We build body-assembly lines for car plants and need a heavy handling robot for them. We want a six-axis industrial robot arm on its own pedestal; our control cabinets stay as they are.

1. Carry 210 kg, its centre of mass 240 mm ahead of the tool flange and 270 mm off the flange's axis, at a reach of 2.7 m from column axis to wrist centre.
2. Serve stations all the way round, with no dead sector behind.
3. Turn the three main axes at 100 degrees a second or faster, and the three wrist axes at 150 or faster.
4. Return to a taught point within 0.1 mm.
5. Tool flange to ISO 9409-1-125-6-M10.
6. Stand on our floor pattern, twelve M20 anchors on a 1,480 mm circle, with the arm's foot 420 mm above the floor.
7. Run three shifts in halls of up to 40 °C. Motors, gears, plugs and electronics sealed to IP65.
8. Take 400 V motor supplies and 24 V at one panel behind the foot: power connector size 24 B, data connector M25, earth stud M8.
9. Hold its load in any pose when power fails. End stops on the three main axes must catch the loaded arm from full speed.
10. Weigh at most 1,800 kg with its pedestal, fold to under 2.5 m high for the truck, and lift on fork tines of 150 by 50 mm.
11. Let a fitter change any motor on the line without parting a joint of the arm.
12. We call off 1,500 a year. This is a middle-priced machine: cost counts, but a stopped line costs more.

The maker should have machining, turning, gear hobbing (flank grinding isn't needed in house), sheet-metal, welding, moulding and coating shops, with outside foundries, forges, die casters, heat treaters and suppliers of drives, bearings and electronics.

The designer's answer:

**What 210 kg asks of each axis**

The payload weighs 2,060 N. At full stretch its centre lies up to 2.90 m from the shoulder and 1.75 m from the elbow, which gives 6.0 and 3.6 kN m. With the arm's estimated masses, the shoulder sees about 11.1 kN m and the elbow 4.8. On axes 4 and 5 the lever is √(455² + 270²) = 529 mm, so 1,090 N m, or about 1,140 with the wrist's own weight. Axis 6 sees 2,060 × 0.27 = 556 N m.

**An arm that folds beside itself**

Reach comes from 330 mm of shoulder offset, a 1,150 link and a forearm 1,220 long and 115 up. With the link at its lower limit, 5 degrees above level, that is 330 + 1,146 + 1,225 = 2,701 mm. A forked link would support the elbow on both sides, but the forearm could not fold past it. I put the link beside column and forearm. The elbow then turns to 168 degrees, and the folded robot stands about 2.2 m high. The price is twist in the link, so it is a closed box with 17 mm walls.

**Halving the shoulder's load**

A reducer for 11.1 kN m would be far larger and heavier than the elbow's. A counterbalance takes part of the load instead. A coil spring with a suitably flat force, 26.5 to 33.9 kN over 242 mm, would need some 870 mm of precompression. A gas-loaded cylinder fits. Its 50 mm bore and 25 mm rod leave 1,473 mm², which pulls 33.9 kN at 230 bar. On a 188 mm lever that is 6.4 kN m, of which I count on 6.25. About 4.9 remains for the reducer.

**Drives**

Repeatability calls for stiff joints with little lost motion, so all six reducers are bought cycloidal units with their own main bearings. Spur and mitre gears sit only ahead of them. At axis 1, 0.1 mm of backlash on a 125 mm radius, divided by 42, moves the wrist 0.05 mm.

| Axis | Load at rest, N m | Reducer rated / peak, N m | Motor rated × ratio, N m |
|---|---|---|---|
| 1 | none (vertical) | 3,100 / 7,800 | 27 × 210 = 5,670 |
| 2 | 4,860 | 4,900 / 12,250 | 27 × 236 = 6,370 |
| 3 | 4,800 | 4,900 / 12,250 | 27 × 236 = 6,370 |
| 4, 5 | 1,140 | 1,250 / 3,100 | 10.2 × 160 = 1,630 |
| 6 | 556 | 620 / 1,550 | 7 × 126 = 880 |

The motors can give 75 × 236 = 17.7 kN m at axes 2 and 3. The elbow's sixteen M16 hold 16 × 130 kN × 0.12 × 0.085 m = 21 kN m by friction. The shoulder's twelve, on a wider circle, hold 18, a margin of 4 % on an assumed friction. The inverters must therefore cap the torque at the reducers' peaks.

**Getting power to the wrist**

Three motors at the wrist would load the elbow and bulk out the hand. Motors 4 and 5 sit behind the elbow and drive through long shafts. A solid 20 mm shaft would whirl at about half the speed of the 29.8 by 26 tube I use, which I estimate at 6,400 rpm against 4,800 in service. Only 18 mm is left between these two motors, so motor 6 sits inside the forearm, with 3 mm to each shaft. Nested shafts carry axes 5 and 6 through the hollow fourth reducer, and your controller has to compensate for their coupling.

**More than one turn, with a stop**

A fixed stop with a 36 mm fin, a 46 mm block and two 40 mm buffers uses 162 mm of arc at a radius of 302, about 31 degrees. That leaves a dead sector. I let the block slide 80.5 mm each way in the base, so the column turns ±185 degrees before the buffers meet, 2 degrees later.

**Cables through the middle**

Motor 1 stands 150 mm off the axis and drives a hollow reducer, so the harness rises through the column's centre; outside, it would wrap round the foot. Resolver signals are converted on the column, so only six power cables, one data lead and one earth lead cross axis 1. Clamps and grommets hold the harness on both sides of axes 1, 2 and 3, with the slack between them.

**How the pieces are made**

At 1,500 a year, sand-cast ductile iron suits the base, column, link, forearm and wrist housings. It gives stiff hollow shapes with bosses in place, where weldments would need many seams and stress relief. Each of these castings has draft and 4 mm of machining stock on its main faces, and the hollow ones leave room for cores. The pedestal is simple enough to weld from plate: a 1,620 mm disc for the anchors, a rolled 900 mm drum and a machined 30 mm top.

Spur gears are 42CrMo4, quenched and tempered, then hobbed last on their ground seats and nitrided outside. We don't grind flanks, and a quench after hobbing would distort them. I estimate 680 MPa on the flanks at peak against 750 for the steel before nitriding. The highly loaded mitre gears are bought hardened. Covers and brackets are laser cut. Motors, reducers, bearings, seals, accumulators, buffers and connectors are also bought.

**Assembly and service**

Reducer 1 joins column and base from below before they go onto the pedestal, so changing it means lifting the arm off. Motors 1 and 2, the link, the forearm and motor 3 follow. The wrist is built and run as a unit, then slid into the forearm and held by twelve M10. Motors 4 and 5, the counterbalance, the harness and the oil come last. Motors 1 to 5 come off from outside, once the joint is propped and, where needed, drained.

**Check against the brief**

1. Payload and reach: reach met, 2,701 mm. Payload to be tested: at full stretch I estimate axes 2 and 3 only 1 and 2 % below their ratings, which is closer than the arm's masses are known. Missed for continuous holding with the load back over the head: there the counterbalance adds to the load, and axis 2 sees an estimated 6.1 kN m against 4.9 rated. It may pass through such poses, not dwell in them. To dwell there, axis 2 needs a larger, dearer reducer rated for at least 6.1 kN m, and a check of its motor, whose 6.37 is only 4 % more: do any of your stations ask for that?
2. All-round service: met, 370 degrees.
3. Speed: the gearing gives at least 112 and 172 degrees a second below 5,000 motor rpm. Loaded bursts exceed the motors' continuous power and are to be tested, as is the long shafts' whirling.
4. Repeatability: not shown. Backlash as drawn on axis 6 alone can move the load's centre (2 × 0.4 / 19 + 2 × 0.1 / 25) / 126 × 270 = 0.11 mm. The mitre gears need a closer backlash; then it is to be tested.
5. Flange: met, six M10 and a 10 mm pin hole on 125 mm, with an 80 mm pilot.
6. Floor pattern and height: met, twelve 22 mm holes on 1,480 mm, foot at 420 mm.
7. Sealing and duty: IP65 to be tested; base and link are open below, so only the units inside are sealed. A fast stroke at 40 °C may reach 300 bar, against accumulators rated 350; to be measured. The wrist's support bearing sees an estimated 14.3 kN at peak against 16 static, so its life needs an endurance run. For three shifts, the life of reducers and harness and the motors' heat have still to be worked out from your cycles.
8. Supply panel: met, with 24 B, M25 and M8 on one panel. Can your cabinets, unchanged, give motors 1 to 3 a peak of 38 A and the others 23 A, cap their torque and compensate for the wrist's coupling?
9. Power failure: every motor has a spring-applied brake, but its torque has yet to be specified: axis 2 needs at least 6,100 / 236 = 26 N m. Holding is to be tested. End stops: missed on axes 1, 2 and 3. A buffer holds about 2.5 kJ. The payload alone brings ½ × 210 × (3.23 × 2.15)² = 5.1 kJ on axis 1 and 3.6 kJ on axis 2. Axis 3 brings about 1.5 kJ, and its motor's rotor some 0.6 more. Over the buffer's 24 mm stroke, at a radius of 260, the weight behind it adds 4.8 × 24 / 260 = 0.4 kJ and the motor, at its rated torque alone, 6.37 × 24 / 260 = 0.6, which makes 3.1 kJ. A full blow also brings the sliding stop's dog to about its yield point. All three axes need shock absorbers sized for load, arm, rotor and the motor's push together, and the sliding stop a stronger dog; their sizes have to be worked out, and so has their room on axis 1, where the sliding stop already fills its place in the base. A longer stroke may cost some travel, but axis 1 must keep its full turn and axis 2 its reach.
10. Transport: mass met on estimate, 1,542 kg; height met, 2.2 m; the fork openings are 180 by 68 mm, and the lift is to be tested.
11. Motor change: missed for motor 6, which needs the wrist drawn out. That is the price of a slim forearm. It needs an opening underneath, through which its screws can be reached from behind and the motor drawn back and lowered out, with the clamp of its leads out of the way; what stiffness that costs has to be worked out.
12. Cost: not costed.

The model that follows still has the old end stops and no opening for motor 6. Both hold up release: the stops because people could be hurt, the opening because it alters the forearm's casting. The mitre gears, too, are still drawn with the wide backlash; the closer one must be settled before they are ordered. The larger reducer, which the model also lacks, waits for your answer, and so do the castings of column and link, which it would alter.

design.py (build123d, millimetres) builds the pieces and their assembly, and ends with product, the parts list, where each made piece names the folder of its shop programs. Its other words: bodies: what moves as one, the first standing still; joins: how the copies of a body hold; joints: a tree, each at 0 in the pose drawn; stops: copies that meet at the end of a range; loops: pins that close a linkage; couples: gears, screws, belts and cables; followers: pushed along until they touch; cables: drawn only; order: each copy with the way it comes from, and how far; show: about six seconds of the product at work; stands: false if it is held, hung or bolted down; mounted: what a wall, door or bench holds; pushed: stays until it is moved on; carries: the load of its use; yearly: how many are made in a year; spec: the ratings, loads, sizes and flows of such a product; drives: what moves each axis; tools: tool points with their payload; tolerances: datums, sizes and fits that matter, by piece. Part 1 of 5:

FILE: design.py
"""Six-axis industrial robot, 210 kg at 2.7 m, folded for transport on its pedestal."""
import math
from bisect import bisect
from collections import defaultdict, namedtuple
from functools import cache
from itertools import accumulate

from build123d import *


O, X, Y, Z = Vector(0, 0, 0), Vector(1, 0, 0), Vector(0, 1, 0), Vector(0, 0, 1)  # y ahead, x to the robot's right
CUT = Mode.SUBTRACT

# Standards
PITCH = {3: 0.5, 4: 0.7, 5: 0.8, 6: 1, 8: 1.25, 10: 1.5, 12: 1.75, 16: 2, 24: 3}  # ISO 261
CLEAR = {3: 3.4, 4: 4.5, 5: 5.5, 6: 6.6, 8: 9, 10: 11, 12: 13.5, 16: 17.5, 24: 26}  # ISO 273
HEAD = {3: 5.5, 4: 7, 5: 8.5, 6: 10, 8: 13, 10: 16, 12: 18, 16: 24}  # ISO 4762
Key = namedtuple("Key", "w h sunk hub length")  # DIN 6885: depth in the shaft, depth in the hub. On hollow shafts the wall and the torque set the size
KEY_4, KEY_5, KEY_5_LONG, KEY_8 = Key(4, 4, 2.5, 1.8, 18), Key(5, 5, 3, 2.3, 14), Key(5, 5, 3, 2.3, 25), Key(8, 7, 4, 3.3, 32)
Bearing = namedtuple("Bearing", "bore d width land")  # land: outside of the inner ring
B_7202, B_6005, B_6203, B_6010 = Bearing(15, 35, 11, 22.5), Bearing(25, 47, 12, 32), Bearing(17, 40, 12, 24.5), Bearing(50, 80, 16, 60)
B_5007, B_HK1210 = Bearing(35, 62, 36, 44), Bearing(12, 16, 10, 12)
PRESS, SLIP, PILOT_SLIP = 0.03, 0.04, 0.1  # on diameter, mostly on the shaft
FIT_K5, FIT_M5, FIT_N6, FIT_N7 = 0.005, 0.012, 0.015, 0.025  # mean interference of these bearing seats
FIT_H7 = 0.012  # mean play of the ball bearings' outer rings, which slide in by hand
FIT_P6 = 0.02  # on the shanks of the diamond dowels, which must not turn in their H7 holes
STOCK, DRAFT = 4, 1.5  # machining stock and draft of the castings
SLOPE = math.tan(math.radians(DRAFT))
LEAD, SHORT_LEAD, LEAD_SLOPE = 4, 3, math.tan(math.radians(20))  # lead-ins for seals
Seal = namedtuple("Seal", "bore d width")
Diamond = namedtuple("Diamond", "d length slip land")  # a dowel, half round shank and half diamond head; its two lands let its hole stray by slip x d / (2 x land) toward the other locator

# Machined features, shared with the shop's programs
Holes = namedtuple("Holes", "points way d depth kind pitch", defaults=("drill", 0))  # mouths, way in; drill, flat, bore, ream or tap
Seat = namedtuple("Seat", "at way d height island fit", defaults=(0, False))  # a round floor, the way it looks, the room above it
Pad = namedtuple("Pad", "at way length width height radius", defaults=(10,))  # the same, oblong


def across(way):
    return Y if abs(way.X) > 0.9 else X


def ring(centre, way, pcd, count, start=0):
    u = across(way)
    v = Z if abs(way.Z) < 0.9 else Y
    turns = [math.radians(start + 360 * k / count) for k in range(count)]
    return [Vector(centre) + (u * math.cos(t) + v * math.sin(t)) * (pcd / 2) for t in turns]


def polar(x, r, angle):
    return ring((x, 0, 0), X, 2 * r, 1, angle)[0]


def moved(points, by):
    return [p + by for p in points]


# Axes
SHOULDER = Vector(0, 330, 645)
LINK_L, FOREARM_L, ELBOW_UP, FLANGE_L = 1150, 1220, 115, 215
POSE = {"A1": 0, "A2": -138, "A3": 164, "A4": 0, "A5": -116, "A6": 0}
RANGE = {"A1": (-185, 185), "A2": (-140, -5), "A3": (-120, 168), "A4": (-350, 350), "A5": (-125, 125), "A6": (-350, 350)}
OVERRUN = 2  # degrees from the end of a range to its buffer

# Servomotors with hollow shafts
Motor = namedtuple("Motor", "flange body length stack flange_t pilot pcd screw shaft nose bore bore_depth key plug kg")
MAIN_MOTOR = Motor(180, 164, 285, 107, 16, 130, 200, 12, 45, 20, 28, 45, KEY_8, 40, 25)
WRIST_MOTOR = Motor(108, 102, 225, 87, 12, 80, 115, 8, 30, 16, 17, 36, KEY_5_LONG, 23, 10)
HAND_MOTOR = Motor(90, 88, 242, 108, 10, 60, 100, 6, 22, 7, 12, 35, KEY_4, 23, 7.5)  # it passes between the long shafts with 3 a side
SIGNAL_PLUG, SOCKET_BACK, END_PLUG = 23, 62, 12
NOSE_GAP = 2  # from a rotor's nose to the shoulder of a reducer's input: each is located by its own bearings
CORD, GROOVE_W, GROOVE_DEEP = 1.9, 2.8, 1.5  # O-rings of motors and reducers

# Cycloidal reducers, z from the input face to the output face
Reducer = namedtuple("Reducer", "d spigot length flange_at flange_t pcd count screw out_pcd out_count out_screw shaft hollow ratio kg")
REDUCER_1 = Reducer(440, 356, 120, 30, 16, 412, 18, 12, 264, 16, 16, 124, 104, 42, 80)
REDUCER_2 = Reducer(330, 280, 125, 55, 25, 305, 18, 12, 196, 12, 16, 40, 0, 236, 57)
REDUCER_3 = Reducer(304, 260, 124, 88, 15, 282, 24, 10, 170, 16, 16, 40, 0, 236, 48)  # its screws hold 21 kN m at the carrier and 19 at the case; the motor gives 17.7 at most
REDUCER_4 = Reducer(188, 154, 85, 25, 18, 172, 12, 8, 126, 16, 8, 44, 30, 100, 12)  # axes 4 and 5
REDUCER_6 = Reducer(160, 128, 65, 25, 15, 145, 12, 6, 102, 12, 8, 24, 0, 126, 6.7)


def hub_d(reducer):
    return reducer.spigot - 6


def case_ring(reducer, centre, way):
    return ring(centre, way, reducer.pcd, reducer.count, 180 / reducer.count)


def output_ring(reducer, centre, way):
    return ring(centre, way, reducer.out_pcd, reducer.out_count, 180 / reducer.out_count)


def motor_cuts(motor, at, way):
    return [Seat(at - way * 4, way, motor.pilot, 4, fit=True), Holes(ring(at, way, motor.pcd, 4, 45), -way, motor.screw, {6: 12, 8: 16, 12: 22}[motor.screw], "tap")]


# Gears
Gear = namedtuple("Gear", "module teeth width")
PINION_1, CENTRE_GEAR = Gear(2.5, 20, 28), Gear(2.5, 100, 25)
WRIST_PINION, WRIST_WHEEL, TRANSFER = Gear(2, 25, 20), Gear(2, 40, 19), Gear(2, 25, 18)
SPLINE = Gear(1, 18, 24)  # of the long shafts' toothed couplings
# For want of a gear grinder, the spur gears are quenched and tempered first, hobbed last to grade 7, and sent out for gas nitriding, which needs no quench
# Their flanks carry 430 MPa at rated and 680 at peak torque; the tempered steel alone bears 750
BACKLASH, MITRE_BACKLASH = 0.05, 0.2  # off each gear
Mitre = namedtuple("Mitre", "module teeth width bore hub back key")  # back: from the apex to the end of the hub
LARGE_MITRE, SMALL_MITRE = Mitre(2.5, 27, 12, 25, 36, 62, KEY_5), Mitre(2, 19, 8, 12, 21, 42, KEY_4)

# Fittings
Buffer = namedtuple("Buffer", "d height stud length")  # pressed squarely against a solid seat, and renewed after a collision
WRIST_BUFFER, MAIN_BUFFER = Buffer(32, 15, 8, 8), Buffer(63, 40, 12, 16)  # of axis 5, and of axes 1 to 3
BUFFER_STROKE = 24
STUD = 8  # of gauges and clamps
GAUGE_REACH, SHORT_REACH, GAUGE_GAP, NOTCH_D, NOTCH_DEEP = 26, 12, 2, 6, 2  # from a zero gauge's seat to the track that its pin feels
HOLDER_W, HOLDER_T, HOLDER_ARM, HOLDER_END, HOLDER_PITCH = 30, 10, 68, 8, 16  # of the wrist's gauges
SHORT_ARM = 58  # the holder of axis 6 ends 7 behind the tool face
OIL_PLUG, OIL_PITCH, OIL_PLUG_L = 12, 1.5, 10  # DIN 908
CLAMP_BORE, CLAMP_W, CLAMP_UP, CLAMP_STUD = 46, 24, 34, 14
Clamp = namedtuple("Clamp", "at way along")  # its foot, the way that looks, the way the harness runs
Bonded = namedtuple("Bonded", "bore web d t")  # a steel ring with a rubber lip
BONDED_6, BONDED_12, BONDED_18 = Bonded(6.7, 8, 10, 1), Bonded(12.7, 14.6, 18, 1.5), Bonded(18.7, 21.3, 26, 1.5)
TERMINAL_T, TERMINAL_END = 1, Vector(24, 0, 4)

# Each axis's cables in the harness: diameter, radius and angle of their lay
POWER_LAY = {1: (11, 24, 60), 2: (11, 24, 300), 3: (11, 0, 0), 4: (9, 12, 0), 5: (9, 12, 120), 6: (9, 12, 240)}
SIGNAL_LAY = {1: (6, 26, 90), 2: (6, 26, 150), 3: (6, 12, 60), 4: (6, 12, 180), 5: (6, 12, 300), 6: (6, 16.5, 210)}
EARTH_LAY, DATA_LAY, LEAD_LAY = (6, 16.5, 150), (7, 13, 180), [(9, 12, 0), (6, 12, 180)]  # the last for motor 6's two, in the forearm
RISER_LAY = {axis: (d, min(r, 13), angle) for axis, (d, r, angle) in POWER_LAY.items()}
PORT_LAY = [(6, 10, 150 - 60 * k) for k in range(6)] + [(7, 0, 0)]  # in the resolver box's floor, with the data lead


def notch(mouth, outward, way, length):
    """The groove across a track, into which a zero gauge's pin drops."""
    return Holes([mouth + outward * (NOTCH_D / 2 - NOTCH_DEEP)], way, NOTCH_D, length, "flat")


def holder_screws(at, way, toward):
    return [at + way.cross(toward) * (s * HOLDER_PITCH / 2) for s in (-1, 1)]


def buffer_taps(buffer, seats):
    return {f"buffer {k + 1}": Holes([at], -way, buffer.stud, buffer.length + 3, "tap") for k, (at, way) in enumerate(seats)}


def leaning(way, pull):
    """The way that a drafted face looks."""
    return (way + pull * SLOPE).normalized()


def clamp_cuts(name, clamp):
    return {f"{name} seat": Holes([clamp.at + clamp.way * 2], -clamp.way, 22, 2, "flat"), name: Holes([clamp.at], -clamp.way, STUD, CLAMP_STUD + 2, "tap")}


def oil_ports(centre, radius, spot_deep, depth):
    """A filling plug's seat and thread above a gear room, and a drain plug's below it."""
    return {name: cut for word, way in (("filler", Z), ("drain", -Z)) for name, cut in (
        (f"{word} seat", Holes([centre + way * radius], -way, 20, spot_deep, "flat")), (word, Holes([centre + way * (radius - spot_deep)], -way, OIL_PLUG, depth, "tap", OIL_PITCH)))}


def lays(first_axis, last_axis=6):
    return [lay[axis] for lay in (POWER_LAY, SIGNAL_LAY) for axis in range(first_axis, last_axis + 1)]


# Pedestal, from the floor
DISC_D, DISC_T, DRUM_D, DRUM_T, TOP_T, PEDESTAL_H = 1620, 20, 900, 10, 30, 420
DISC_BORE, TOP_BORE = 760, 400
DISC_EDGE, TOP_EDGE = 0.5, 1.5  # chamfers on the upper rims and the anchor holes; the top plate's outlasts the scatter of its plasma cut
ANCHOR_PCD, ANCHOR_D, ANCHORS = 1480, 22, 12
ANCHOR_HOLES = ring(Z * DISC_T, Z, ANCHOR_PCD, ANCHORS, 15)
DRUM_H = PEDESTAL_H - TOP_T - DISC_T
VENT_D, VENT_Z, VENT_ANGLE = 22, 288, -54
GUSSET_L, GUSSET_H, GUSSET_T, GUSSET_LAND, GUSSET_ANGLE = 115, 140, 15, 15, 5

# Base, from its underside
FOOT, FOOT_D, FOOT_T, BASE_WALL = 754, 880, 30, 22
BASE_SEAT, BASE_DECK, BASE_TOP, NECK_R = 175, 145, 232, 194
BOX_W, BOX_H, BOX_BACK, BOX_FRONT, BOX_RIM = 330, 282, -392, -235, 22
FOOT_BOLTS = [p for a in (36, 54) for p in ring(O, Z, 800, 4, a)]
FOOT_PINS, FOOT_DIAMOND = ring(O, Z, 690, 2), Diamond(16, 45, 0.1, 2)  # a round dowel places the base on the pedestal, and this one clocks it
FORK_X, FORK_Y, FORK_T, FORK_BEND = 316, 156, 12, 20
FORK_W, FORK_LOW, FORK_TOP, FORK_BAR, FORK_STEM, FORK_FOOT = 228, 64, 180, 24, 112, 100
FORK_HOLES = [(-30, 76), (30, 76)]
FORK_SEAT = FOOT_T - 2
LID_SCREWS = [Vector(x, BOX_BACK, z) for x in (-153, 0, 153) for z in (14, BOX_H / 2, BOX_H - 12) if x or z != BOX_H / 2]
LID_T, PANEL_T, GASKET_T = 3, 4, 1.5
POWER_AT, DATA_AT, EARTH_AT = (-106, 124), (-100, 214), (-128, 38)
POWER_SCREWS = [(x, z) for x in (-16, 16) for z in (-65, 65)]  # heavy-duty connector, size 24 B
PANEL_W, PANEL_SCREWS = 115, [(-122, 248), (-70, 248), (-70, 34)]  # the connectors' own panel, which shares the plate's left screws
KEEPER_L, KEEPER_W, KEEPER_T = BOX_W, 136, 15
TRAIL_L, TRAIL_W, TRAIL_H, TRAIL_PLAY = 110, 90, 24, 0.5  # the trailing stop of axis 1 slides under a keeper in the box's roof
SLOT_TOP = Vector(0, -302, BOX_H - KEEPER_T)
TRAIL_AT = SLOT_TOP - Z * (TRAIL_H + TRAIL_PLAY)
DOG_L, DOG_W, DOG_TOP, DOG_R, FIN_T, FIN_LOW = 46, 46, 80, 5, 36, 298  # the column's fin pushes its dog from either side
HEEL_L, HEEL_W, HEEL_H, HEEL_BUFFER = 44, 64, 66, 36  # its heel carries two buffers in a well under the slot
TRAIL_ANGLE = math.radians(RANGE["A1"][1] + OVERRUN - 180)
TRAIL_HALF = round((DOG_W / 2 - DOG_R - TRAIL_AT.Y) * math.tan(TRAIL_ANGLE) + (FIN_T / 2 + DOG_R) / math.cos(TRAIL_ANGLE) + DOG_L / 2 - DOG_R, 1)
SLOT_L = 2 * (TRAIL_HALF + BUFFER_STROKE) + TRAIL_L
WELL_L, WELL_W = 2 * (TRAIL_HALF + MAIN_BUFFER.height + (HEEL_BUFFER + MAIN_BUFFER.d / 2 - 3) * SLOPE) + HEEL_L, 76  # at its mouth
WELL_DEEP, WELL_WALL = HEEL_H + 8, 14
KEEPER_SCREWS = [Vector(s * x, t * 56) for s in (-1, 1) for x in (18, 54, 130) for t in (-1, 1)]  # closest where a blow lifts the stop's rear end
RING_R = 222  # of the column
GAUGE_1 = Vector(0, RING_R + GAUGE_REACH, 277)
BASE_CLAMP = Clamp(Vector(-37, -90, BASE_DECK - 1), -Z, Vector(37, 90).normalized())
BASE_EARTHS = [Vector(x, -368, 200) for x in (-50, 10)]
GUIDE_D, GUIDE_BORE, GUIDE_COLLAR, GUIDE_TOP = 100, 90, 106, 358
DRAIN_AT = Vector(0, -REDUCER_1.shaft / 2, BASE_DECK)  # reached through the connector box
BASE_CUTS = {
    "sole": Seat(O, -Z, FOOT_D + 20, STOCK),
    "well": Seat(Z * (BASE_SEAT + 5), Z, REDUCER_1.spigot + 6, BASE_TOP - BASE_SEAT),
    "pilot": Seat(Z * BASE_SEAT, Z, hub_d(REDUCER_1), 5, fit=True),
    "guide collar": Seat(Z * (BASE_SEAT - 6), Z, GUIDE_COLLAR + 1, 6),
    "guide": Holes([Z * (BASE_SEAT - 6)], -Z, GUIDE_D, BASE_SEAT - BASE_DECK - 2, "bore"),
    "drain seat": Holes([DRAIN_AT - Z * 3], Z, 20, 3, "flat"),
    "drain": Holes([DRAIN_AT], Z, OIL_PLUG, BASE_SEAT - BASE_DECK + 1, "tap", OIL_PITCH),
    "carrier seats": Holes(output_ring(REDUCER_1, Z * (BASE_DECK - 3), Z), Z, 28, 3, "flat"),
    "carrier": Holes(output_ring(REDUCER_1, Z * BASE_SEAT, Z), -Z, CLEAR[16], BASE_SEAT - BASE_DECK + 1),
    "bolt seats": Holes(moved(FOOT_BOLTS, Z * FOOT_T), -Z, 48, 2, "flat"),
    "bolts": Holes(FOOT_BOLTS, Z, CLEAR[24], FOOT_T + 1, "flat"),
    "pins": Holes(FOOT_PINS, Z, 16, FOOT_T + 1, "ream"),
    **{f"fork pad {s}": Pad(Vector(s * (FORK_X + 4), 0, FORK_SEAT), Z, FORK_STEM + 16, 2 * FORK_Y, 8) for s in (-1, 1)},
    "forks": Holes([Vector(s * FORK_X + x, t * (FORK_Y - y)) for s in (-1, 1) for t in (-1, 1) for x, y in FORK_HOLES], Z, 16, FOOT_T + 5, "tap"),
    "keeper face": Pad(SLOT_TOP + Y * 10, Z, BOX_W + 30, KEEPER_W + 22, KEEPER_T),
    "slot": Pad(TRAIL_AT, Z, SLOT_L, TRAIL_W + TRAIL_PLAY, TRAIL_H + TRAIL_PLAY),
    "keeper": Holes(moved(KEEPER_SCREWS, SLOT_TOP), -Z, 12, 28, "tap"),
    **clamp_cuts("clamp", BASE_CLAMP),
    "lid face": Pad(Vector(0, BOX_BACK, BOX_H / 2), -Y, BOX_W + 40, BOX_H + 30, STOCK),
    "lid": Holes(LID_SCREWS, Y, 6, 14, "tap"),
    "earth faces": Holes(moved(BASE_EARTHS, Y * -3), Y, 28, 3, "flat"),
    "earths": Holes(BASE_EARTHS, Y, 8, 17, "tap"),
}
BASE_JIG = {"gauge": Holes([GAUGE_1], -leaning(Y, Z), STUD, GAUGE_REACH, "tap"), "well drain": Holes([TRAIL_AT + Vector(-BOX_W / 2 - 3, 0, 5 - WELL_DEEP)], X, 8, 28)}

# Column, in the base's coordinates
RING_LOW, DECK_LOW, DECK_TOP = BASE_SEAT + REDUCER_1.length - REDUCER_1.flange_at, 334, 352
MOTOR_1_AT = Vector(-PINION_1.module * (PINION_1.teeth + CENTRE_GEAR.teeth) / 2, 0, 366)
CENTRE_GEAR_Z = 303
SHOULDER_R, SHOULDER_FACE, SHROUD_END, MOTOR_2_AT = 176, 95, -136, SHOULDER - X * 40
PIVOT, TAIL_R, TAIL_LEFT, TAIL_RIGHT, TAIL_BOSS = Vector(0, -368, 530), 76, -62, 190, 66
COVER_PCD = 126
BALANCER_X, LEVER = 228, 200
EYE_FACE = BALANCER_X - B_5007.width / 2
RDC_AT, RDC_W, RDC_L, RDC_H = Vector(44, -278, 610), 164, 204, 70
RDC_FEET = [Vector(x, y, 0) for x in (-35, 35) for y in (-80, 80)]
RDC_PORT = Vector(0, 62, 0)
WINDOW_AT, WINDOW_D = Vector(0, -190, 490), 96
BRACKET_AT = Vector(140, 95, 452)
TAIL_CLAMP, STAY_AT = Clamp(Vector(50, -330, 410), leaning(-Z, X), leaning(X, Z)), Vector(166, -288, 444)  # they hold the harness 25 or more above the trailing stop's dog
LINK_END, FORE_LUG, STOP_2_X = 71, 58, 178  # faces of the link arm's two stop lugs
COLUMN_WALL = 20
COLUMN_ROWS = [  # y, z from and to, x from and to, fullness
    (-395, 470, 590, -30, 172, 5), (-320, 410, 597, -34, 168, 4.5), (-230, 352, 598, -36, 154, 4), (-130, 304, 602, -32, 142, 4), (0, 296, 622, -28, 136, 4),
    (110, 304, 690, -32, 130, 4), (210, 346, 756, -50, 104, 4), (320, 410, 770, -66, 86, 4), (430, 510, 740, -70, 82, 4)]


def shoulder_stop(angle, y, z, side):
    """The seat of the buffer that this face of the link arm meets, and the way it looks."""
    face, way = Vector(STOP_2_X, y, z + abs(y) * SLOPE), Z.rotate(Axis.X, side * DRAFT)
    return SHOULDER + (face - way * MAIN_BUFFER.height).rotate(Axis.X, -90 - angle), leaning(way.rotate(Axis.X, -90 - angle), X)


STOPS_2 = [shoulder_stop(RANGE["A2"][0] - OVERRUN, -LEVER, -LINK_END, -1), shoulder_stop(RANGE["A2"][1] + OVERRUN, LEVER + 15, FORE_LUG, 1)]
TRACK_2 = Vector(156, 0, 1 - SHOULDER_R)  # on the link arm's hub
GAUGE_2 = SHOULDER + TRACK_2 - Z * GAUGE_REACH
ABUTMENT_TOP, ABUTMENT_LOW = SHOULDER.Z - SHOULDER_R - 3, SHOULDER.Z - 250
COLUMN_CUTS = {
    "sole": Seat(Z * RING_LOW, -Z, 2 * RING_R + 10, STOCK),
    "pilot 1": Seat(Z * (RING_LOW + REDUCER_1.flange_at + 2), -Z, REDUCER_1.spigot, REDUCER_1.flange_at + 2, fit=True),
    "seal": Seat(Z * (DECK_LOW + 12), -Z, 120, 14, fit=True),
    "case 1": Holes(case_ring(REDUCER_1, Z * RING_LOW, Z), Z, 12, 23, "tap"),
    "scallops": Holes(ring(Z * RING_LOW, Z, 2 * RING_R - 6, REDUCER_1.count), Z, 36, 42, "flat"),
    "motor pad": Pad(MOTOR_1_AT - X * 5, Z, 194, 200, STOCK + 6),
    **dict(zip(("motor pilot 1", "motor 1"), motor_cuts(MAIN_MOTOR, MOTOR_1_AT, Z))),
    "pinion way": Seat(Vector(MOTOR_1_AT.X, 0, CENTRE_GEAR_Z - 5), Z, 62, 66),
    "box pad": Pad(RDC_AT, Z, RDC_W + 20, RDC_L + 20, STOCK + 4),
    "box": Holes(moved(RDC_FEET, RDC_AT), -Z, 6, 13, "tap"),
    "box port": Holes([RDC_AT + RDC_PORT], -Z, 40, 55, "flat"),
    "gate": Pad(SHOULDER + Vector(-1, 0, SHOULDER_R + 9), X, 76, 22, 70),
    "shoulder": Seat(SHOULDER + X * SHOULDER_FACE, X, 2 * SHOULDER_R - 2, 52),
    "pilot 2": Seat(SHOULDER + X * (SHOULDER_FACE - REDUCER_2.flange_at - 2), X, REDUCER_2.spigot, REDUCER_2.flange_at + 2, fit=True),
    "case 2": Holes(case_ring(REDUCER_2, SHOULDER + X * SHOULDER_FACE, X), -X, 12, 24, "tap"),
    "motor face": Pad(MOTOR_2_AT, -X, 186, 186, STOCK, 20),
    **dict(zip(("motor pilot 2", "motor 2"), motor_cuts(MAIN_MOTOR, MOTOR_2_AT, -X))),
    "shaft way": Holes([SHOULDER + X], -X, 50, 1 + STOCK + 1 - MOTOR_2_AT.X, "flat"),
    "oil seats 2": Holes(ring(MOTOR_2_AT - X * STOCK, X, 228, 2, 90), X, 22, 2, "flat"),
    "oil 2": Holes(ring(MOTOR_2_AT - X * 2, X, 228, 2, 90), X, OIL_PLUG, 14, "tap", OIL_PITCH),
    "oil ways 2": Holes(ring(MOTOR_2_AT - X * 2, X, 228, 2, 90), X, 8, 45),
    "oil seat 1": Holes([Vector(RING_R, 0, 322)], -X, 22, 3, "flat"),
    "oil 1": Holes([Vector(RING_R - 3, 0, 322)], -X, OIL_PLUG, 14, "tap", OIL_PITCH),
    "oil way 1": Holes([Vector(RING_R - 3, 0, 322)], -X, 8, 50),
    "tail face": Seat(PIVOT + X * TAIL_RIGHT, X, 2 * TAIL_R, EYE_FACE + STOCK - TAIL_RIGHT, TAIL_BOSS),
    "tail land": Seat(PIVOT + X * (EYE_FACE - 2), X, TAIL_BOSS + 20, STOCK + 2, B_5007.land),
    "tail boss": Holes([PIVOT + X * (EYE_FACE + STOCK)], -X, 48, STOCK, "flat"),
    "tail pin": Holes([PIVOT + X * EYE_FACE], -X, B_5007.bore, 42, "bore"),
    "tail screw": Holes([PIVOT + X * (EYE_FACE - 42)], -X, 12, 26, "tap"),
    "cover face": Seat(PIVOT + X * TAIL_LEFT, -X, 2 * TAIL_R + 10, STOCK),
    "cover": Holes(ring(PIVOT + X * TAIL_LEFT, X, COVER_PCD, 4, 45), X, 6, 15, "tap"),
    "notch 1": notch(Vector(0, RING_R, RING_LOW), Y, Z, 22),
    "gauge seat": Holes([GAUGE_2 - Z * 50], Z, 20, 50, "flat"),
    "bracket face": Pad(BRACKET_AT, X, 64, 64, STOCK),
    "bracket": Holes([BRACKET_AT + Y * y for y in (-10, 10)], -X, 6, 15, "tap"),
    "stay face": Pad(STAY_AT, X, 56, 56, STOCK),
    "stay": Holes([STAY_AT + Y * y for y in (-10, 10)], -X, 6, 13, "tap"),
}
COLUMN_JIG = buffer_taps(MAIN_BUFFER, STOPS_2) | {"gauge": Holes([GAUGE_2], Z, STUD, GAUGE_REACH, "tap"), "clamp": Holes([TAIL_CLAMP.at], -TAIL_CLAMP.way, STUD, CLAMP_STUD + 2, "tap")}

# Link arm: origin on axis 2, z toward the elbow
HUB_SEAT = SHOULDER_FACE - REDUCER_2.flange_at + REDUCER_2.length
HUB_FACE, HUB_BACK, HUB_RIM, HOOD_R = 146, 197, 234, 132
ELBOW, ELBOW_R, HEAD_FACE, HEAD_OUT, HEAD_SLANT = Z * LINK_L, 154, 122, 266, 13
RECESS_R, RECESS_FLOOR = 116, 224
LUG, SLOT_FROM, SLOT_TO, PIN_END = Y * -LEVER, 205, 252, 282
LINK_WALL, LINK_BAND, LINK_FACET = 17, 30, 26
BEADS, BEAD_H, BEAD_W = (130, 870), 3, 14  # two ridges across the outer face
STOP_R, STOP_3_X, LINK_FLANKS, FLANK_LEAN = 260, 170, (104, 108), 5  # where the link arm's front and rear flanks meet the elbow's buffers
TRACK_3 = polar(127, 177, 12)  # on a post of the forearm
GAUGE_3 = ELBOW + TRACK_3 + X * GAUGE_REACH
HUB_CLAMP, HEAD_CLAMP = Clamp(X * 226, X, polar(0, 1, 65)), Clamp(ELBOW + Vector(RECESS_FLOOR + 12, -12, -112), X, polar(0, 1, 65))
LINK_EARTH = HUB_CLAMP.at + Vector(0, -50, 10)
LINK_ROWS = [  # z, y from and to, x from and to
    (-72, -222, 104, 168, 298), (-45, -256, 126, 166, 306), (0, -270, 152, 165, 320), (50, -248, 162, 164, 336), (130, -174, 160, 163, 356), (220, -140, 142, 164, 354),
    (400, -112, 112, 168, 345), (660, -98, 96, 166, 334), (870, -106, 102, 143, 324), (1000, -122, 120, 130, 297), (1100, -132, 132, 128, 272)]
LINK_CUTS = {
    "hub face": Seat(X * HUB_FACE, -X, 2 * LEVER + 110, STOCK + 6),
    "pilot 2": Seat(X * HUB_SEAT, -X, hub_d(REDUCER_2), HUB_SEAT - HUB_FACE, fit=True),
    "carrier": Holes(output_ring(REDUCER_2, X * HUB_SEAT, X), X, CLEAR[16], HUB_BACK - HUB_SEAT + 1),
    "carrier seats": Holes(output_ring(REDUCER_2, X * HUB_BACK, X), -X, 28, 2, "flat"),
    "head face": Seat(ELBOW + X * HEAD_FACE, -X, 2 * ELBOW_R + 8, STOCK + 4),
    "pilot 3": Seat(ELBOW + X * (HEAD_FACE + REDUCER_3.flange_at + 2), -X, REDUCER_3.spigot, REDUCER_3.flange_at + 2, fit=True),
    "case 3": Holes(case_ring(REDUCER_3, ELBOW + X * HEAD_FACE, X), X, 10, 23, "tap"),
    "pin seat": Seat(LUG + X * PIN_END, X, 70, 36),
    "pin head": Holes([LUG + X * PIN_END], -X, 46, PIN_END - EYE_FACE, "bore"),
    "pin": Holes([LUG + X * EYE_FACE], -X, B_5007.bore, 26, "bore"),
    "pin screw": Holes([LUG + X * HUB_FACE], X, 12, EYE_FACE - HUB_FACE - 22, "tap"),
    "oil seats": Holes(ring(ELBOW + X * RECESS_FLOOR, X, 180, 2), -X, 22, 2, "flat"),
    "oil": Holes(ring(ELBOW + X * (RECESS_FLOOR - 2), X, 180, 2), -X, OIL_PLUG, 14, "tap", OIL_PITCH),
    "hub pad": Pad(HUB_CLAMP.at - Y * 24, X, 104, 64, STOCK),
    "hub clamp and earth": Holes([HUB_CLAMP.at, LINK_EARTH], -X, STUD, 17, "tap"),
    **clamp_cuts("head clamp", HEAD_CLAMP),
    "notch 2": notch(Vector(HUB_FACE, 0, TRACK_2.Z), -Z, X, 20),
    "gauge seat": Holes([GAUGE_3 + X * STOCK], -X, 20, STOCK, "flat"),
    "gauge": Holes([GAUGE_3], -X, STUD, GAUGE_REACH, "tap"),
    "holes for the user's hoses": Holes([Vector(340, -52, z) for z in (400, 430, 530)], -X, 8, 36, "tap"),
    "gate": Pad(ELBOW + Vector(HEAD_FACE + 56, 0, ELBOW_R + 10.5), -X, 50, 22, 60),
}

# Forearm: origin on axis 3, y toward the wrist
CARRIER_3 = HEAD_FACE + REDUCER_3.flange_at - REDUCER_3.length
DRUM_FACE, MOTOR_3_AT, MOTOR_POCKET, GRIP_3 = 94, X * 22, 196, 30
TAIL_FACE, NOSE_FACE, NOSE_R, NOSE_PILOT, NOSE_PCD = -200, 790, 115, 184, 207
SHAFT_X, SHAFT_UP = 63, 16  # the two long shafts, from axis 4
WRIST_MOTORS_AT = [Vector(s * SHAFT_X, TAIL_FACE, ELBOW_UP + SHAFT_UP) for s in (-1, 1)]
FLANK_ANGLES = [(180 + RANGE["A3"][1] + OVERRUN, -1), (180 + RANGE["A3"][0] - OVERRUN, 1)]  # where the link arm ends, and the side it comes from
STOPS_3 = [(polar(STOP_3_X, STOP_R, a) - polar(0, half, a + side * 90) - polar(0, MAIN_BUFFER.height, a + side * (90 + FLANK_LEAN)), leaning(polar(0, 1, a + side * (90 + FLANK_LEAN)), X))
           for (a, side), half in zip(FLANK_ANGLES, LINK_FLANKS)]  # on the two faces of a wedge
WEDGE_ANGLE, WEDGE_END, WEDGE_FOOT = 24, 346, 112
EYE_BOLT_AT = Vector(56, 48, 232)
INLET_AT, OUTLET_AT, HARNESS_HOLE = Vector(0, 382, 70), Vector(0, 215, 30), 64
INLET_FACE, INLET_D, INLET_PCD, INLET_T = INLET_AT + X * 114, 100, 84, 5
HATCH_AT, HATCH_D, LEAD_CLAMP = Vector(-114, 560, 90), 100, Clamp(Vector(0, 480, 18), Z, Y)  # for the plugs and leads of motor 6
FOREARM_WALL = 10
FOREARM_ROWS = [  # y, z from and to, x from and to, fullness
    (-186, 75, 187, -118, 118, 5), (-150, 56, 196, -102, 96, 5), (-105, 24, 204, -95, 93, 5), (0, -44, 218, -92, 92, 5), (150, -66, 228, -94, 93, 4),
    (300, -42, 230, -104, 102, 3), (480, -4, 228, -110, 110, 2.3), (640, 4, 226, -111, 111, 2), (770, 3, 227, -112, 112, 2)]
FOREARM_CUTS = {
    "drum face": Seat(X * DRUM_FACE, X, 2 * ELBOW_R + 8, 16),
    "pilot 3": Seat(X * CARRIER_3, X, hub_d(REDUCER_3), DRUM_FACE - CARRIER_3, fit=True),
    "shaft way": Holes([X * CARRIER_3], -X, 50, CARRIER_3 - MOTOR_3_AT.X + STOCK + 1, "flat"),
    "carrier": Holes(output_ring(REDUCER_3, X * CARRIER_3, X), -X, CLEAR[REDUCER_3.out_screw], GRIP_3 + 2),
    "track": Pad(TRACK_3, X, 44, 44, STOCK),
    "notch 3": Holes([TRACK_3], -X, NOTCH_D, 1),
    "inlet face": Seat(INLET_FACE, X, INLET_D + 12, STOCK),
    "inlet": Holes(ring(INLET_FACE, X, INLET_PCD, 4, 45), -X, 6, 13, "tap"),
    "motor face": Pad(MOTOR_3_AT, -X, 186, 186, STOCK, 20),
    **dict(zip(("motor pilot 3", "motor 3"), motor_cuts(MAIN_MOTOR, MOTOR_3_AT, -X))),
    "carrier seats": Holes(output_ring(REDUCER_3, MOTOR_3_AT - X * STOCK, X), X, HEAD[REDUCER_3.out_screw] + 1, CARRIER_3 - GRIP_3 - MOTOR_3_AT.X + STOCK, "flat"),
    "hatch face": Seat(HATCH_AT, -X, 2 * TAIL_R + 6, STOCK),
    "hatch": Holes(ring(HATCH_AT, X, COVER_PCD, 4, 45), X, 6, 15, "tap"),
    "tail face": Pad(Vector(0, TAIL_FACE, ELBOW_UP + SHAFT_UP), -Y, 270, 150, STOCK + 4),
    **dict(zip(("motor pilot 4", "motor 4"), motor_cuts(WRIST_MOTOR, WRIST_MOTORS_AT[0], -Y))),
    **dict(zip(("motor pilot 5", "motor 5"), motor_cuts(WRIST_MOTOR, WRIST_MOTORS_AT[1], -Y))),
    "nose face": Seat(Vector(0, NOSE_FACE, ELBOW_UP), Y, 2 * NOSE_R + 10, STOCK),
    "nose pilot": Seat(Vector(0, NOSE_FACE - 5, ELBOW_UP), Y, NOSE_PILOT, 5, fit=True),
    "nose": Holes(ring((0, NOSE_FACE, ELBOW_UP), Y, NOSE_PCD, 12, 15), -Y, 10, 23, "tap"),
    "load pad": Pad(Vector(0, EYE_BOLT_AT.Y, EYE_BOLT_AT.Z), Z, 180, 70, STOCK + 2),
    "eye": Holes([EYE_BOLT_AT], -Z, 16, 42, "tap"),
}
FOREARM_JIG = buffer_taps(MAIN_BUFFER, STOPS_3) | {"lead clamp": Holes([LEAD_CLAMP.at - Z * 26], Z, STUD, 30, "tap")}

# Wrist: origin where axes 4, 5 and 6 meet, y ahead. Each axis has an oil room of its own
PLATE_BACK = NOSE_FACE - FOREARM_L
PLATE_FRONT, GEAR_ROOM_END, HOUSING_FACE = PLATE_BACK + 25, PLATE_BACK + 75, PLATE_BACK + 120
SHAFTS_AT = [Vector(s * SHAFT_X, 0, SHAFT_UP) for s in (-1, 1)]
LONG_SHAFT_BAR, LONG_SHAFT_D, LONG_SHAFT_BORE, SPIGOT_D, SPIGOT_L = 30, 29.8, 26, 27, 30  # a tube, which whirls at 6400 rpm; the motors reach 4800
SHAFT_D, SLEEVE_L, TUBE_D, TUBE_BORE, COLLAR = 20, 34, 28, 14, 3
SHAFT_BACK, SHAFT_FRONT = TAIL_FACE - FOREARM_L - 18, GEAR_ROOM_END + B_6203.width
WAVE_D, WAVE_BORE, WAVE_T, WAVE_H = 39.6, 33.2, 0.5, 1.9  # 3.5 high when free; it takes up the pinion shaft's end play
THRUST_D, THRUST_T, END_PLAY = 24, 1.5, 0.1  # the centre shaft is located on the two ends of the tube
SHIM_D, MITRE_SHIM, PLAY_SHIM = 18, 0.5, 1  # DIN 988, picked in steps of 0.1: one sets the mitre gear's mounting distance, the other then leaves 0.05 to 0.15 of end play
SHAFT_GROOVE, SHAFT_CLIP_T = 11.5, 1  # DIN 471, 12 mm shaft
TUBE_BACK, TUBE_FRONT = PLATE_FRONT - B_6005.width, -SMALL_MITRE.back - MITRE_SHIM - THRUST_T
SHAFT_CLIP_AT = TUBE_BACK - END_PLAY - THRUST_T - PLAY_SHIM - SHAFT_CLIP_T
TUBE_SEAL, CENTRE_SEAL = Seal(TUBE_D, REDUCER_4.shaft, 6), Seal(B_HK1210.bore, B_HK1210.d, 3)  # round the tube and inside it, between the oil of axes 4 and 5
CENTRE_SEAL_AT = TUBE_FRONT - B_HK1210.width - CENTRE_SEAL.width
CENTRE_BACK, MITRE_TOE = PLATE_BACK + HAND_MOTOR.nose - HAND_MOTOR.bore_depth + 2, 16
ROLL_WHEEL_AT, ROLL_WHEEL_BORE = GEAR_ROOM_END - COLLAR - WRIST_WHEEL.width, 40
WRIST_PINS, PLATE_SCREWS, PLATE_GRIP = ring(Y * PLATE_FRONT, Y, NOSE_PCD, 2, 30), ring(Y * PLATE_FRONT, Y, NOSE_PCD, 6), 18
WRIST_DIAMOND = Diamond(8, 20, 0.04, 2)  # a round dowel places the plate on the housing, and this one clocks it
PLATE_RING = 188  # root of the O-ring's groove
PLATE_CUTS = {
    "bearings": Holes(moved(SHAFTS_AT, Y * PLATE_FRONT), -Y, B_6203.d + FIT_H7, B_6203.width, "bore"),
    "seals": Holes(moved(SHAFTS_AT, Y * (PLATE_FRONT - B_6203.width)), -Y, 35, 8, "bore"),
    "shafts": Holes(moved(SHAFTS_AT, Y * PLATE_FRONT), -Y, 24, 29.5, "flat"),
    "bolts": Holes(ring(Y * PLATE_FRONT, Y, NOSE_PCD, 12, 15), -Y, CLEAR[10], 26),
    "pins": Holes(WRIST_PINS, -Y, 8, 10, "ream"),
    "housing": Holes(PLATE_SCREWS, -Y, CLEAR[6], 26),
    "housing seats": Holes(moved(PLATE_SCREWS, Y * (PLATE_BACK - PLATE_FRONT)), Y, 11, PLATE_FRONT - PLATE_BACK - PLATE_GRIP, "flat"),
    "motor": motor_cuts(HAND_MOTOR, Y * PLATE_BACK, -Y)[1],
}
HOLDER_4 = Vector(0, HOUSING_FACE - 7, REDUCER_4.d / 2 + 2), Z, Y  # its foot, the way that looks, the way to the gauge
HOUSING_CUTS = {
    "pinions": Holes(moved(SHAFTS_AT, Y * PLATE_FRONT), Y, 56, GEAR_ROOM_END - PLATE_FRONT, "flat"),
    "bearings": Holes(moved(SHAFTS_AT, Y * GEAR_ROOM_END), Y, B_6203.d + FIT_H7, B_6203.width + WAVE_H, "bore"),
    "plate": Holes(PLATE_SCREWS, Y, 6, 14, "tap"),
    "pins": Holes(WRIST_PINS, Y, 8, 11, "ream"),
    "case": Holes(case_ring(REDUCER_4, Y * HOUSING_FACE, Y), -Y, 8, 15, "tap"),
    "bolts": Holes(ring(Y * HOUSING_FACE, Y, NOSE_PCD, 12, 15), -Y, CLEAR[10], HOUSING_FACE - PLATE_FRONT + 0.5, "flat"),
    "holder pad": Pad(HOLDER_4[0] + Y * 8, Z, HOLDER_W + 4, 42, NOSE_R - HOLDER_4[0].Z),
    "holder": Holes(holder_screws(*HOLDER_4), -Z, 6, 12, "tap"),
    **oil_ports(Y * (PLATE_FRONT + 28), NOSE_R, 3, 30),
}
NECK_SEAT = HOUSING_FACE - REDUCER_4.flange_at + REDUCER_4.length
NECK_FLANGE_R, NECK_FLANGE_T, NECK_ROOT, KNUCKLE_R, KNUCKLE_SIDE, BELL_FACE = 80, 14, 55, 63, 50, -70
SUPPORT_AT, SUPPORT_FLOAT, BOSS_SEAL = 58, 1, Seal(B_6010.bore, 58, 4)  # the floating bearing opposite reducer 5, and its seal
BOSS_END, TRANSFER_SEAL = SUPPORT_AT + B_6010.width + 2, Seal(22, B_7202.d, 7)  # between the oil of axes 5 and 6
CLIP_AT, CLIP_GROOVE, CLIP_T = SMALL_MITRE.back + 2 * B_7202.width, 37, 1.5  # DIN 472, 35 mm bore
NECK_ROWS = [(-238, -53, 53, -53, 53, 2), (-200, -46, 46, -48, 47, 2.2), (-135, -41, 41, -47, 45, 2.6), (-70, -42, 42, -48, 46, 3), (-20, -46, 46, -48, 46, 3.5)]
STOP_5_BACK, STOP_5_UP = 120, 44
STOPS_5 = [(Vector(0, -STOP_5_BACK, s * STOP_5_UP), Z * s) for s in (-1, 1)]  # each buffer's seat, and the way it looks
HOLDER_5, HOLDER_6 = (Vector(-130, 0, -105), -Z, X), (Vector(0, 142, -82), -Z, Y)
TRACK_5 = HOLDER_5[0] + Vector(HOLDER_ARM, 0, SHORT_REACH - HOLDER_T)
BODY_CUTS = {
    "back": Seat(Y * (NECK_SEAT - 4), -Y, 2 * NECK_FLANGE_R + 10, STOCK),
    "pilot 4": Seat(Y * NECK_SEAT, -Y, hub_d(REDUCER_4), 4, fit=True),
    "carrier": Holes(output_ring(REDUCER_4, Y * NECK_SEAT, Y), Y, CLEAR[8], NECK_FLANGE_T + 1),
    "notch 4": notch(Vector(0, NECK_SEAT - 4, NECK_FLANGE_R), Z, Y, 12),
    "tube bearing": Holes([Y * (-LARGE_MITRE.back - 26)], Y, B_6005.d + FIT_H7, 26, "bore"),
    "bell": Seat(X * BELL_FACE, -X, REDUCER_4.d + 10, STOCK),
    "pilot 5": Seat(X * (BELL_FACE + REDUCER_4.flange_at + 1), -X, REDUCER_4.spigot, REDUCER_4.flange_at + 1, fit=True),
    "case": Holes(case_ring(REDUCER_4, X * BELL_FACE, X), X, 8, 15, "tap"),
    "notch 5": notch(TRACK_5 - X * 8, -Z, X, 17),
    "rest for the next set-up": Pad(Vector(2 - NECK_FLANGE_R, NECK_SEAT + 6, 0), -X, 50, 50, 2),
    "boss end": Seat(X * BOSS_END, X, 80, STOCK),
    "boss": Seat(X * KNUCKLE_SIDE, X, 2 * KNUCKLE_R + 4, BOSS_END - KNUCKLE_SIDE, B_6010.bore - SLIP, True),
    "bearings": Holes([X * BOSS_END], -X, B_7202.d + FIT_H7, BOSS_END - SMALL_MITRE.back, "bore"),
    "hub way": Holes([X * SMALL_MITRE.back], -X, 28, 6, "flat"),
    **oil_ports(X * 25, KNUCKLE_R, 2, 13),
}
IDLER_AT = Y * TRANSFER.module * TRANSFER.teeth
CROSS_AT = IDLER_AT * 2
CASE_IN, CASE_FLOOR, CASE_FACE, CASE_R, COVER_T = 53, 75, 97, 59, 6
SWIVEL_FACE, FOOT_FACE, FOOT_Y, FOOT_W = 160, -82, 124, 142
COVER_SCREWS = [polar(CASE_FACE, CASE_R - 9, a) for a in (80, 150, 210, 280)] + [polar(CASE_FACE, CASE_R - 9, a) + CROSS_AT for a in (100, 30, -30, -100)]
FOOT_SCREWS = [Vector(FOOT_FACE, FOOT_Y, z) for z in (-35, -12, 12, 35)]
FOOT_DOWELS = [Vector(FOOT_FACE, FOOT_Y, z) for z in (-56, 56)]  # they carry the torque of axis 5
DOWEL_POSITION = 0.02  # so both are round, and their holes are bored to this zone in the set-up that faces the foot
SWIVEL_CUTS = {
    "cover face": Pad(IDLER_AT + X * CASE_FACE, X, CROSS_AT.Y + 2 * CASE_R + 16, 2 * CASE_R + 16, STOCK),
    "gear room": Pad(IDLER_AT + Vector(CASE_FLOOR, -2, 0), X, CROSS_AT.Y + B_6010.d, B_6010.d + 4, CASE_FACE - CASE_FLOOR, B_6010.d / 2),
    "support": Holes([X * CASE_FLOOR], -X, B_6010.d + FIT_H7, CASE_FLOOR - SUPPORT_AT + SUPPORT_FLOAT, "bore"),
    "boss way": Holes([X * (SUPPORT_AT - SUPPORT_FLOAT)], -X, BOSS_SEAL.d, BOSS_SEAL.width + 2, "bore"),
    "bearings": Holes([CROSS_AT + X * CASE_FLOOR], -X, B_7202.d + FIT_H7, CASE_FLOOR - SMALL_MITRE.back, "bore"),
    "hub way": Holes([CROSS_AT + X * SMALL_MITRE.back], -X, 28, 6, "flat"),
    "idler pin": Holes([IDLER_AT + X * CASE_FLOOR], -X, B_HK1210.bore - PRESS, 10, "bore"),  # blind: the pin is trapped between its floor and the cover
    "cover": Holes(COVER_SCREWS, -X, 6, 13, "tap"),
    "front": Seat(Y * SWIVEL_FACE, Y, REDUCER_6.d + 10, STOCK),
    "pilot": Seat(Y * (SWIVEL_FACE - REDUCER_6.flange_at - 1), Y, REDUCER_6.spigot, REDUCER_6.flange_at + 1, fit=True),
    "case": Holes(case_ring(REDUCER_6, Y * SWIVEL_FACE, Y), -Y, 6, 13, "tap"),
    "foot face": Pad(Vector(FOOT_FACE, FOOT_Y, 0), -X, 50, FOOT_W + 18, STOCK + 2),
    "foot": Holes(FOOT_SCREWS, X, 12, 22, "tap"),
    "pins": Holes(FOOT_DOWELS, X, 16, 22, "bore"),
    **oil_ports(IDLER_AT + X * (CASE_FLOOR + 9), CASE_R, 2, 20),
    "oil ways to reducer 6": Holes([CROSS_AT + Vector(CASE_FLOOR, 20, z) for z in (-15, 15)], -X, 6, CASE_FLOOR - 36),
    "holder pad": Pad(HOLDER_6[0] + Y * 5, -Z, HOLDER_W + 20, 50, 2),
    "holder": Holes(holder_screws(*HOLDER_6), Z, 6, 12, "tap"),
}
CHEEK_SEAT = BELL_FACE + REDUCER_4.flange_at - REDUCER_4.length
CHEEK_R, CHEEK_FLOOR, CHEEK_FACE, CHEEK_COVER_D = 106, CHEEK_SEAT - NECK_FLANGE_T, CHEEK_SEAT - 23, 176
CHEEK_PARTING, CHEEK_END, FOOT_GRIP = CHEEK_SEAT - 2, FOOT_Y + 18, 22
CHEEK_CUTS = {
    "foot face": Pad(Vector(FOOT_FACE, FOOT_Y - 6, 0), X, 64, FOOT_W + 18, STOCK),
    "carrier face": Seat(X * CHEEK_SEAT, X, hub_d(REDUCER_4) + 2, 5),  # no pilot: the dowels alone locate the cheek
    "carrier": Holes(output_ring(REDUCER_4, X * CHEEK_SEAT, X), -X, CLEAR[8], NECK_FLANGE_T + 1),
    "foot": Holes(FOOT_SCREWS, -X, CLEAR[12], 24),
    "pins": Holes(FOOT_DOWELS, -X, 16, 24, "bore"),
    "cover face": Seat(X * CHEEK_FACE, -X, 2 * CHEEK_R, STOCK),
    "recess": Seat(X * CHEEK_FLOOR, -X, 146, CHEEK_FLOOR - CHEEK_FACE),
    "cover": Holes(ring(X * CHEEK_FACE, X, 161, 6), X, 5, 11, "tap"),
    "foot seats": Holes(moved(FOOT_SCREWS, X * -(FOOT_GRIP + 30)), X, 20, 30, "flat"),
    "holder pad": Pad(HOLDER_5[0] + X * 20, -Z, 90, HOLDER_W + 30, 2),
    "holder": Holes(holder_screws(*HOLDER_5), Z, 6, 12, "tap"),
    "gate": Pad(Vector(CHEEK_PARTING + 9, CHEEK_END + 10.5, 0), -X, 22, 64, 9),
}
TOOL_D, TOOL_PCD, TOOL_PILOT = 160, 125, 80  # ISO 9409-1-125-6-M10
TOOL_T = FLANGE_L - (SWIVEL_FACE - REDUCER_6.flange_at + REDUCER_6.length)
FLANGE_DOWEL, FLANGE_DIAMOND = X * -REDUCER_6.out_pcd / 2, Diamond(6, 16, 0.03, 1.5)  # the carrier's hub centres the flange, and this dowel clocks it
TOOL_CUTS = {
    "screws": Holes(output_ring(REDUCER_6, Z * TOOL_T, Z), -Z, CLEAR[8], TOOL_T + 1),
    "seats": Holes(output_ring(REDUCER_6, Z * TOOL_T, Z), -Z, 14, 9, "flat"),
    "tool": Holes(ring(Z * TOOL_T, Z, TOOL_PCD, 6, 30), -Z, 10, TOOL_T + 7, "tap"),
    "pin": Holes(ring(Z * TOOL_T, Z, TOOL_PCD, 1), -Z, 10, 10, "ream"),
    "notch": notch(Vector(0, TOOL_D / 2, TOOL_T), Y, -Z, TOOL_T + 4.5),
    "dowel": Holes([FLANGE_DOWEL + Z * TOOL_T], -Z, FLANGE_DIAMOND.d, TOOL_T + 1, "ream"),
}

# Counterbalance: z from the rear pivot toward the rod eye. Oil on the rod side, 180 bar with the arm upright and 230 with it level, takes 6250 N m off axis 2.
# The gas goes from 1.75 to 1.4 litres
BORE, BARREL_D, ROD_D, ROD_THREAD, ROD_PITCH = 50, 70, 25, 20, 1.5
REAR_EYE_D, REAR_EYE_W, REAR_FLAT, BARREL_FROM, BARREL_TO = 110, B_5007.width, 48, 62, 364  # the barrel ends inside the block; its bore holds the piston's seal over the buffer's whole stroke
BLOCK_FROM, BLOCK_T, BLOCK_W, BLOCK_L, PORT_Z = 346, 50, 80, 240, 20
GLAND_T, GLAND_IN, GLAND_D, GLAND_PCD = 14, 18, 96, 76  # the piston stays clear of the spigot with the buffer pressed home
GLAND_BORE = 55  # the piston's seal passes the galleries without touching them
PISTON_L, ROD_L, ROD_END, EYE_NECK, ROD_EYE_D = 38, 329, 25, 72, 90
ACCUMULATOR_D, ACCUMULATOR_L, ACCUMULATOR_OFF, ACCUMULATOR_THREAD = 120, 206, 97, 18
SOCKET_D, RELIEF_D, RELIEF_L, WELD_BEVEL, SPOT = 68, BORE + 1, 12, 5, 1  # the relief lets the hone run out
BARREL_CUTS = {"vent": Holes([Vector(0, -BARREL_D / 2, BARREL_FROM + WELD_BEVEL + 8)], Y, 5, 12, "tap")}  # clear of the weld, and behind the piston's seal

BLOCK_CUTS = {
    "bore": Holes([Z * BLOCK_T], -Z, GLAND_BORE, BLOCK_FROM + BLOCK_T - BARREL_TO + 0.2, "bore"),  # it ends at the mouth of the welded-in barrel
    "gland": Holes(ring(Z * BLOCK_T, Z, GLAND_PCD, 4, 45), -Z, 10, 20, "tap"),
    "socket": Seat(Z * (BARREL_TO - BLOCK_FROM), -Z, SOCKET_D, BARREL_TO - BLOCK_FROM, fit=True),
    "accumulator seats": Holes([Y * s * ACCUMULATOR_OFF for s in (-1, 1)], Z, BONDED_18.d + 1, SPOT, "flat"),
    "accumulators": Holes([Vector(0, s * ACCUMULATOR_OFF, SPOT) for s in (-1, 1)], Z, ACCUMULATOR_THREAD, PORT_Z + 11, "tap", 1.5),
    **{f"gallery {s}": Holes([Vector(0, s * BLOCK_L / 2, PORT_Z + 4)], Y * -s, 9, (BLOCK_L - GLAND_BORE) / 2 + 2) for s in (-1, 1)},
    **{f"plug seat {s}": Holes([Vector(0, s * BLOCK_L / 2, PORT_Z + 4)], Y * -s, BONDED_12.d + 1, SPOT, "flat") for s in (-1, 1)},
    **{f"plug {s}": Holes([Vector(0, s * (BLOCK_L / 2 - SPOT), PORT_Z + 4)], Y * -s, OIL_PLUG, OIL_PLUG_L + 1, "tap", OIL_PITCH) for s in (-1, 1)},
    "gauge way": Holes([Vector(-BLOCK_W / 2, 62, PORT_Z + 4)], X, 5, BLOCK_W / 2),
    "gauge seat": Holes([Vector(-BLOCK_W / 2, 62, PORT_Z + 4)], X, BONDED_12.d + 1, SPOT, "flat"),
    "gauge": Holes([Vector(SPOT - BLOCK_W / 2, 62, PORT_Z + 4)], X, OIL_PLUG, OIL_PLUG_L + 1, "tap", OIL_PITCH),
}
ROD_EYE_CUTS = {
    **{f"side {s}": Pad(Vector(s * B_5007.width / 2, 0, -16), X * s, 100, 134, 2) for s in (-1, 1)},
    "bearing": Holes([X * B_5007.width / 2], -X, B_5007.d - FIT_N7, B_5007.width + 1, "bore"),
    "end": Seat(Z * -EYE_NECK, -Z, 64, 3),
    "thread": Holes([Z * -EYE_NECK], Z, ROD_THREAD, ROD_END + 3, "tap", ROD_PITCH),
}

# Resolver box, from its underside
RDC_WALL, RDC_FLOOR, BOARD_Z, BOARD_W, BOARD_L, BOARD_T, BOARD_AT = 6, 7, 20, 120, 100, 1.6, Vector(0, -18, 0)
RDC_SCREWS = [Vector(x * (RDC_W / 2 - 9), y * (RDC_L / 2 - 9), RDC_H) for x in (-1, 1) for y in (-1, 0, 1)]
RDC_BOSS, RDC_LID_T, FOAM_T, LID_STOP_D, LID_STOP_T = 18, 6, 3, 8, 2  # the lid is screwed down on six spacers, and squeezes its foam gasket by a third
BOARD_HOLES = [Vector(x * (BOARD_W / 2 - 5), y * (BOARD_L / 2 - 5), 0) for x in (-1, 0, 1) for y in (-1, 1)]
PROBE_AT, PROBE_THREAD, CAP_THREAD = Vector(RDC_W / 2, -60, 30), 16, 18  # socket of the mastering probe
RDC_CUTS = {
    "sole": Pad(O, -Z, RDC_W + 20, RDC_L + 20, 2),
    "rim": Pad(Z * RDC_H, Z, RDC_W + 10, RDC_L + 10, 2),
    "lid": Holes(RDC_SCREWS, -Z, 5, 14, "tap"),
    "posts": Holes(moved(BOARD_HOLES, BOARD_AT + Z * (BOARD_Z + 2)), -Z, 14, 2, "flat"),
    "foot seats": Holes(moved(RDC_FEET, Z * RDC_FLOOR), -Z, 14, 2, "flat"),
    "feet": Holes(RDC_FEET, Z, CLEAR[6], RDC_FLOOR + 1),
    "port": Holes([RDC_PORT], Z, 40, RDC_FLOOR + 1, "flat"),
    "probe seat": Holes([PROBE_AT + X * 2], -X, 30, 2, "flat"),
    "probe": Holes([PROBE_AT], -X, PROBE_THREAD, RDC_WALL + 5, "tap", 1.5),
}
RDC_JIG = {"board": Holes(moved(BOARD_HOLES, BOARD_AT + Z * BOARD_Z), -Z, 3, 9, "tap")}  # blind

# Harness bracket: an upright flange, a level arm and a sloping tip
BRACKET_T, BRACKET_W, BRACKET_R, BRACKET_DROP, BRACKET_UP, BRACKET_ARM, BRACKET_TIP, BRACKET_ANGLE, BRACKET_HOLE = 6, 50, 9, 34, 48, 135, 100, 40, 105
STAY_W, STAY_ARM, STAY_HOLE = 40, 80, 64  # a shorter one without the tip


# ---------------------------------------------------------------- features

def plane(at, way):
    return Plane(Vector(at), x_dir=across(way), z_dir=way)


def outline(points):
    """A closed face through (u, v) or (u, v, corner radius)."""
    corners = []
    for k, point in enumerate(points):
        before, here, after = (Vector(*points[(k + i) % len(points)][:2]) for i in (-1, 0, 1))
        if len(point) == 2:
            corners.append([here])
            continue
        a, b = (before - here).normalized(), (after - here).normalized()
        half = math.acos(a.dot(b)) / 2
        reach = point[2] / math.tan(half)
        corners.append([here + a * reach, here + (a + b).normalized() * (point[2] / math.sin(half) - point[2]), here + b * reach])
    edges = []
    for corner, following in zip(corners, corners[1:] + corners[:1]):
        if len(corner) == 3:
            edges.append(Edge.make_three_point_arc(*corner))
        edges.append(Edge.make_line(corner[-1], following[0]))
    return Face(Wire(edges))


def oblong(length, width, radius, u=0, v=0):
    return outline([(u + a * length / 2, v + b * width / 2, radius) for a, b in ((-1, -1), (1, -1), (1, 1), (-1, 1))])


def disc(d, u=0, v=0):
    return Face(Wire.make_circle(d / 2, Plane((u, v, 0))))


def hexagon(flats):
    return outline([(p.X, p.Y) for p in ring(O, Z, flats / math.cos(math.pi / 6), 6)])


def prism(face, on, depth, mode=Mode.ADD):
    extrude(on * face, amount=depth, dir=on.z_dir, mode=mode)


def rod(at, way, d, length, mode=Mode.ADD):
    prism(disc(d), plane(at, way), length, mode)


def turned(profile, at=O, way=Z, mode=Mode.ADD):
    """Revolves (radius, height) or (radius, height, corner radius) about the way."""
    on = Plane(Vector(at), x_dir=across(way), z_dir=across(way).cross(way))
    revolve(on * outline(profile), Axis(Vector(at), way), mode=mode)


def stepped(*steps, edge=0.5):
    """The outside of a shaft from z0, d1, z1, d2, z2 ..., with every outer edge broken."""
    heights, radii, points = steps[::2], [0, *(d / 2 for d in steps[1::2]), 0], []
    for z0, z1, before, r, after in zip(heights, heights[1:], radii, radii[1:], radii[2:]):
        points += [(r - edge, z0), (r, z0 + edge)] if r > before + edge else [(r, z0)]
        points += [(r, z1 - edge), (r - edge, z1)] if r > after + edge else [(r, z1)]
    return points


def bored(*steps, edge=0.5):
    """A bore from z0, d1, z1 ..., with a lead-in at both mouths."""
    points = [(d / 2, z) for z0, d, z1 in zip(steps[::2], steps[1::2], steps[2::2]) for z in (z0, z1)]
    (r0, z0), (r1, z1) = points[0], points[-1]
    first = [(r0 + edge, z0), (r0, z0 + edge)] if r0 and edge else [(r0, z0)]
    last = [(r1, z1 - edge), (r1 + edge, z1)] if r1 and edge else [(r1, z1)]
    return first + points[1:-1] + last


def led_in(d, z, length, side):
    """The slope over which a seal goes onto a shaft (side -1) or into a bore (side 1) that begins at z."""
    return sorted([(d / 2 + side * abs(length) * LEAD_SLOPE, z), (d / 2, z + length)], key=lambda p: p[1])


def boss(at, way, d, length, mode=Mode.ADD):
    """A drafted round boss, d across at its end."""
    turned([(0, 0), (d / 2 + length * SLOPE, 0), (d / 2, length), (0, length)], at, way, mode)


def block(on, length, width, radius, depth, mode=Mode.ADD, slope=SLOPE):
    """A drafted oblong, length by width on its plane."""
    less = 2 * abs(depth) * slope
    loft([on * oblong(length, width, radius), on.offset(depth) * oblong(length - less, width - less, radius)], mode=mode)


def drafted(face, on, height):
    """The outline that a face on this plane has so much further from the parting."""
    return on.offset(height) * Face(face.outer_wire().offset_2d(-height * SLOPE, Kind.INTERSECTION))


def pierce(points, way, d, depth):
    extrude([plane(p, way) * disc(d) for p in points], amount=depth, dir=way, mode=CUT)


def hole_profile(holes):
    r, depth, point = holes.d / 2, holes.depth, math.tan(math.radians(20))
    if holes.kind == "tap":
        pitch = holes.pitch or PITCH[holes.d]
        core, end = r - pitch / 2, depth + 2 * pitch
        return [(0, 0), (r, 0), (r, depth), (core, depth), (core, end), (0, end + core * point)]
    if holes.kind == "bore":
        return [(0, 0), (r + 0.4, 0), (r, 0.4), (r, depth), (0, depth)]
    if holes.kind == "ream":
        return [(0, 0), (r, 0), (r, depth), (r - 0.1, depth), (r - 0.1, depth + 1), (0, depth + 1 + (r - 0.1) * point)]
    return [(0, 0), (r, 0), (r, depth), (0, depth + r * point * (holes.kind == "drill"))]


def machine(cuts):
    """Cuts faces, seats and holes, in the order listed."""
    for cut in cuts.values():
        if isinstance(cut, Pad):
            prism(oblong(cut.length, cut.width, cut.radius), plane(cut.at, cut.way), cut.height + 0.5, CUT)
        elif isinstance(cut, Seat):
            r, top = cut.d / 2, cut.height
            mouth = [(r, top - 0.4), (r + 0.4, top), (r + 0.4, top + 0.5)] if cut.fit and not cut.island else [(r, top + 0.5)]
            turned([(cut.island / 2, 0), (r, 0), *mouth, (cut.island / 2, top + 0.5)], cut.at, cut.way, CUT)
        else:
            tool = Solid.revolve(Plane.XZ * outline(hole_profile(cut)), 360, Axis.Z)
            add([plane(p, cut.way).location * tool for p in cut.points], mode=CUT)


def key_face(key):
    return oblong(key.length, key.w, key.w / 2 - 0.01)
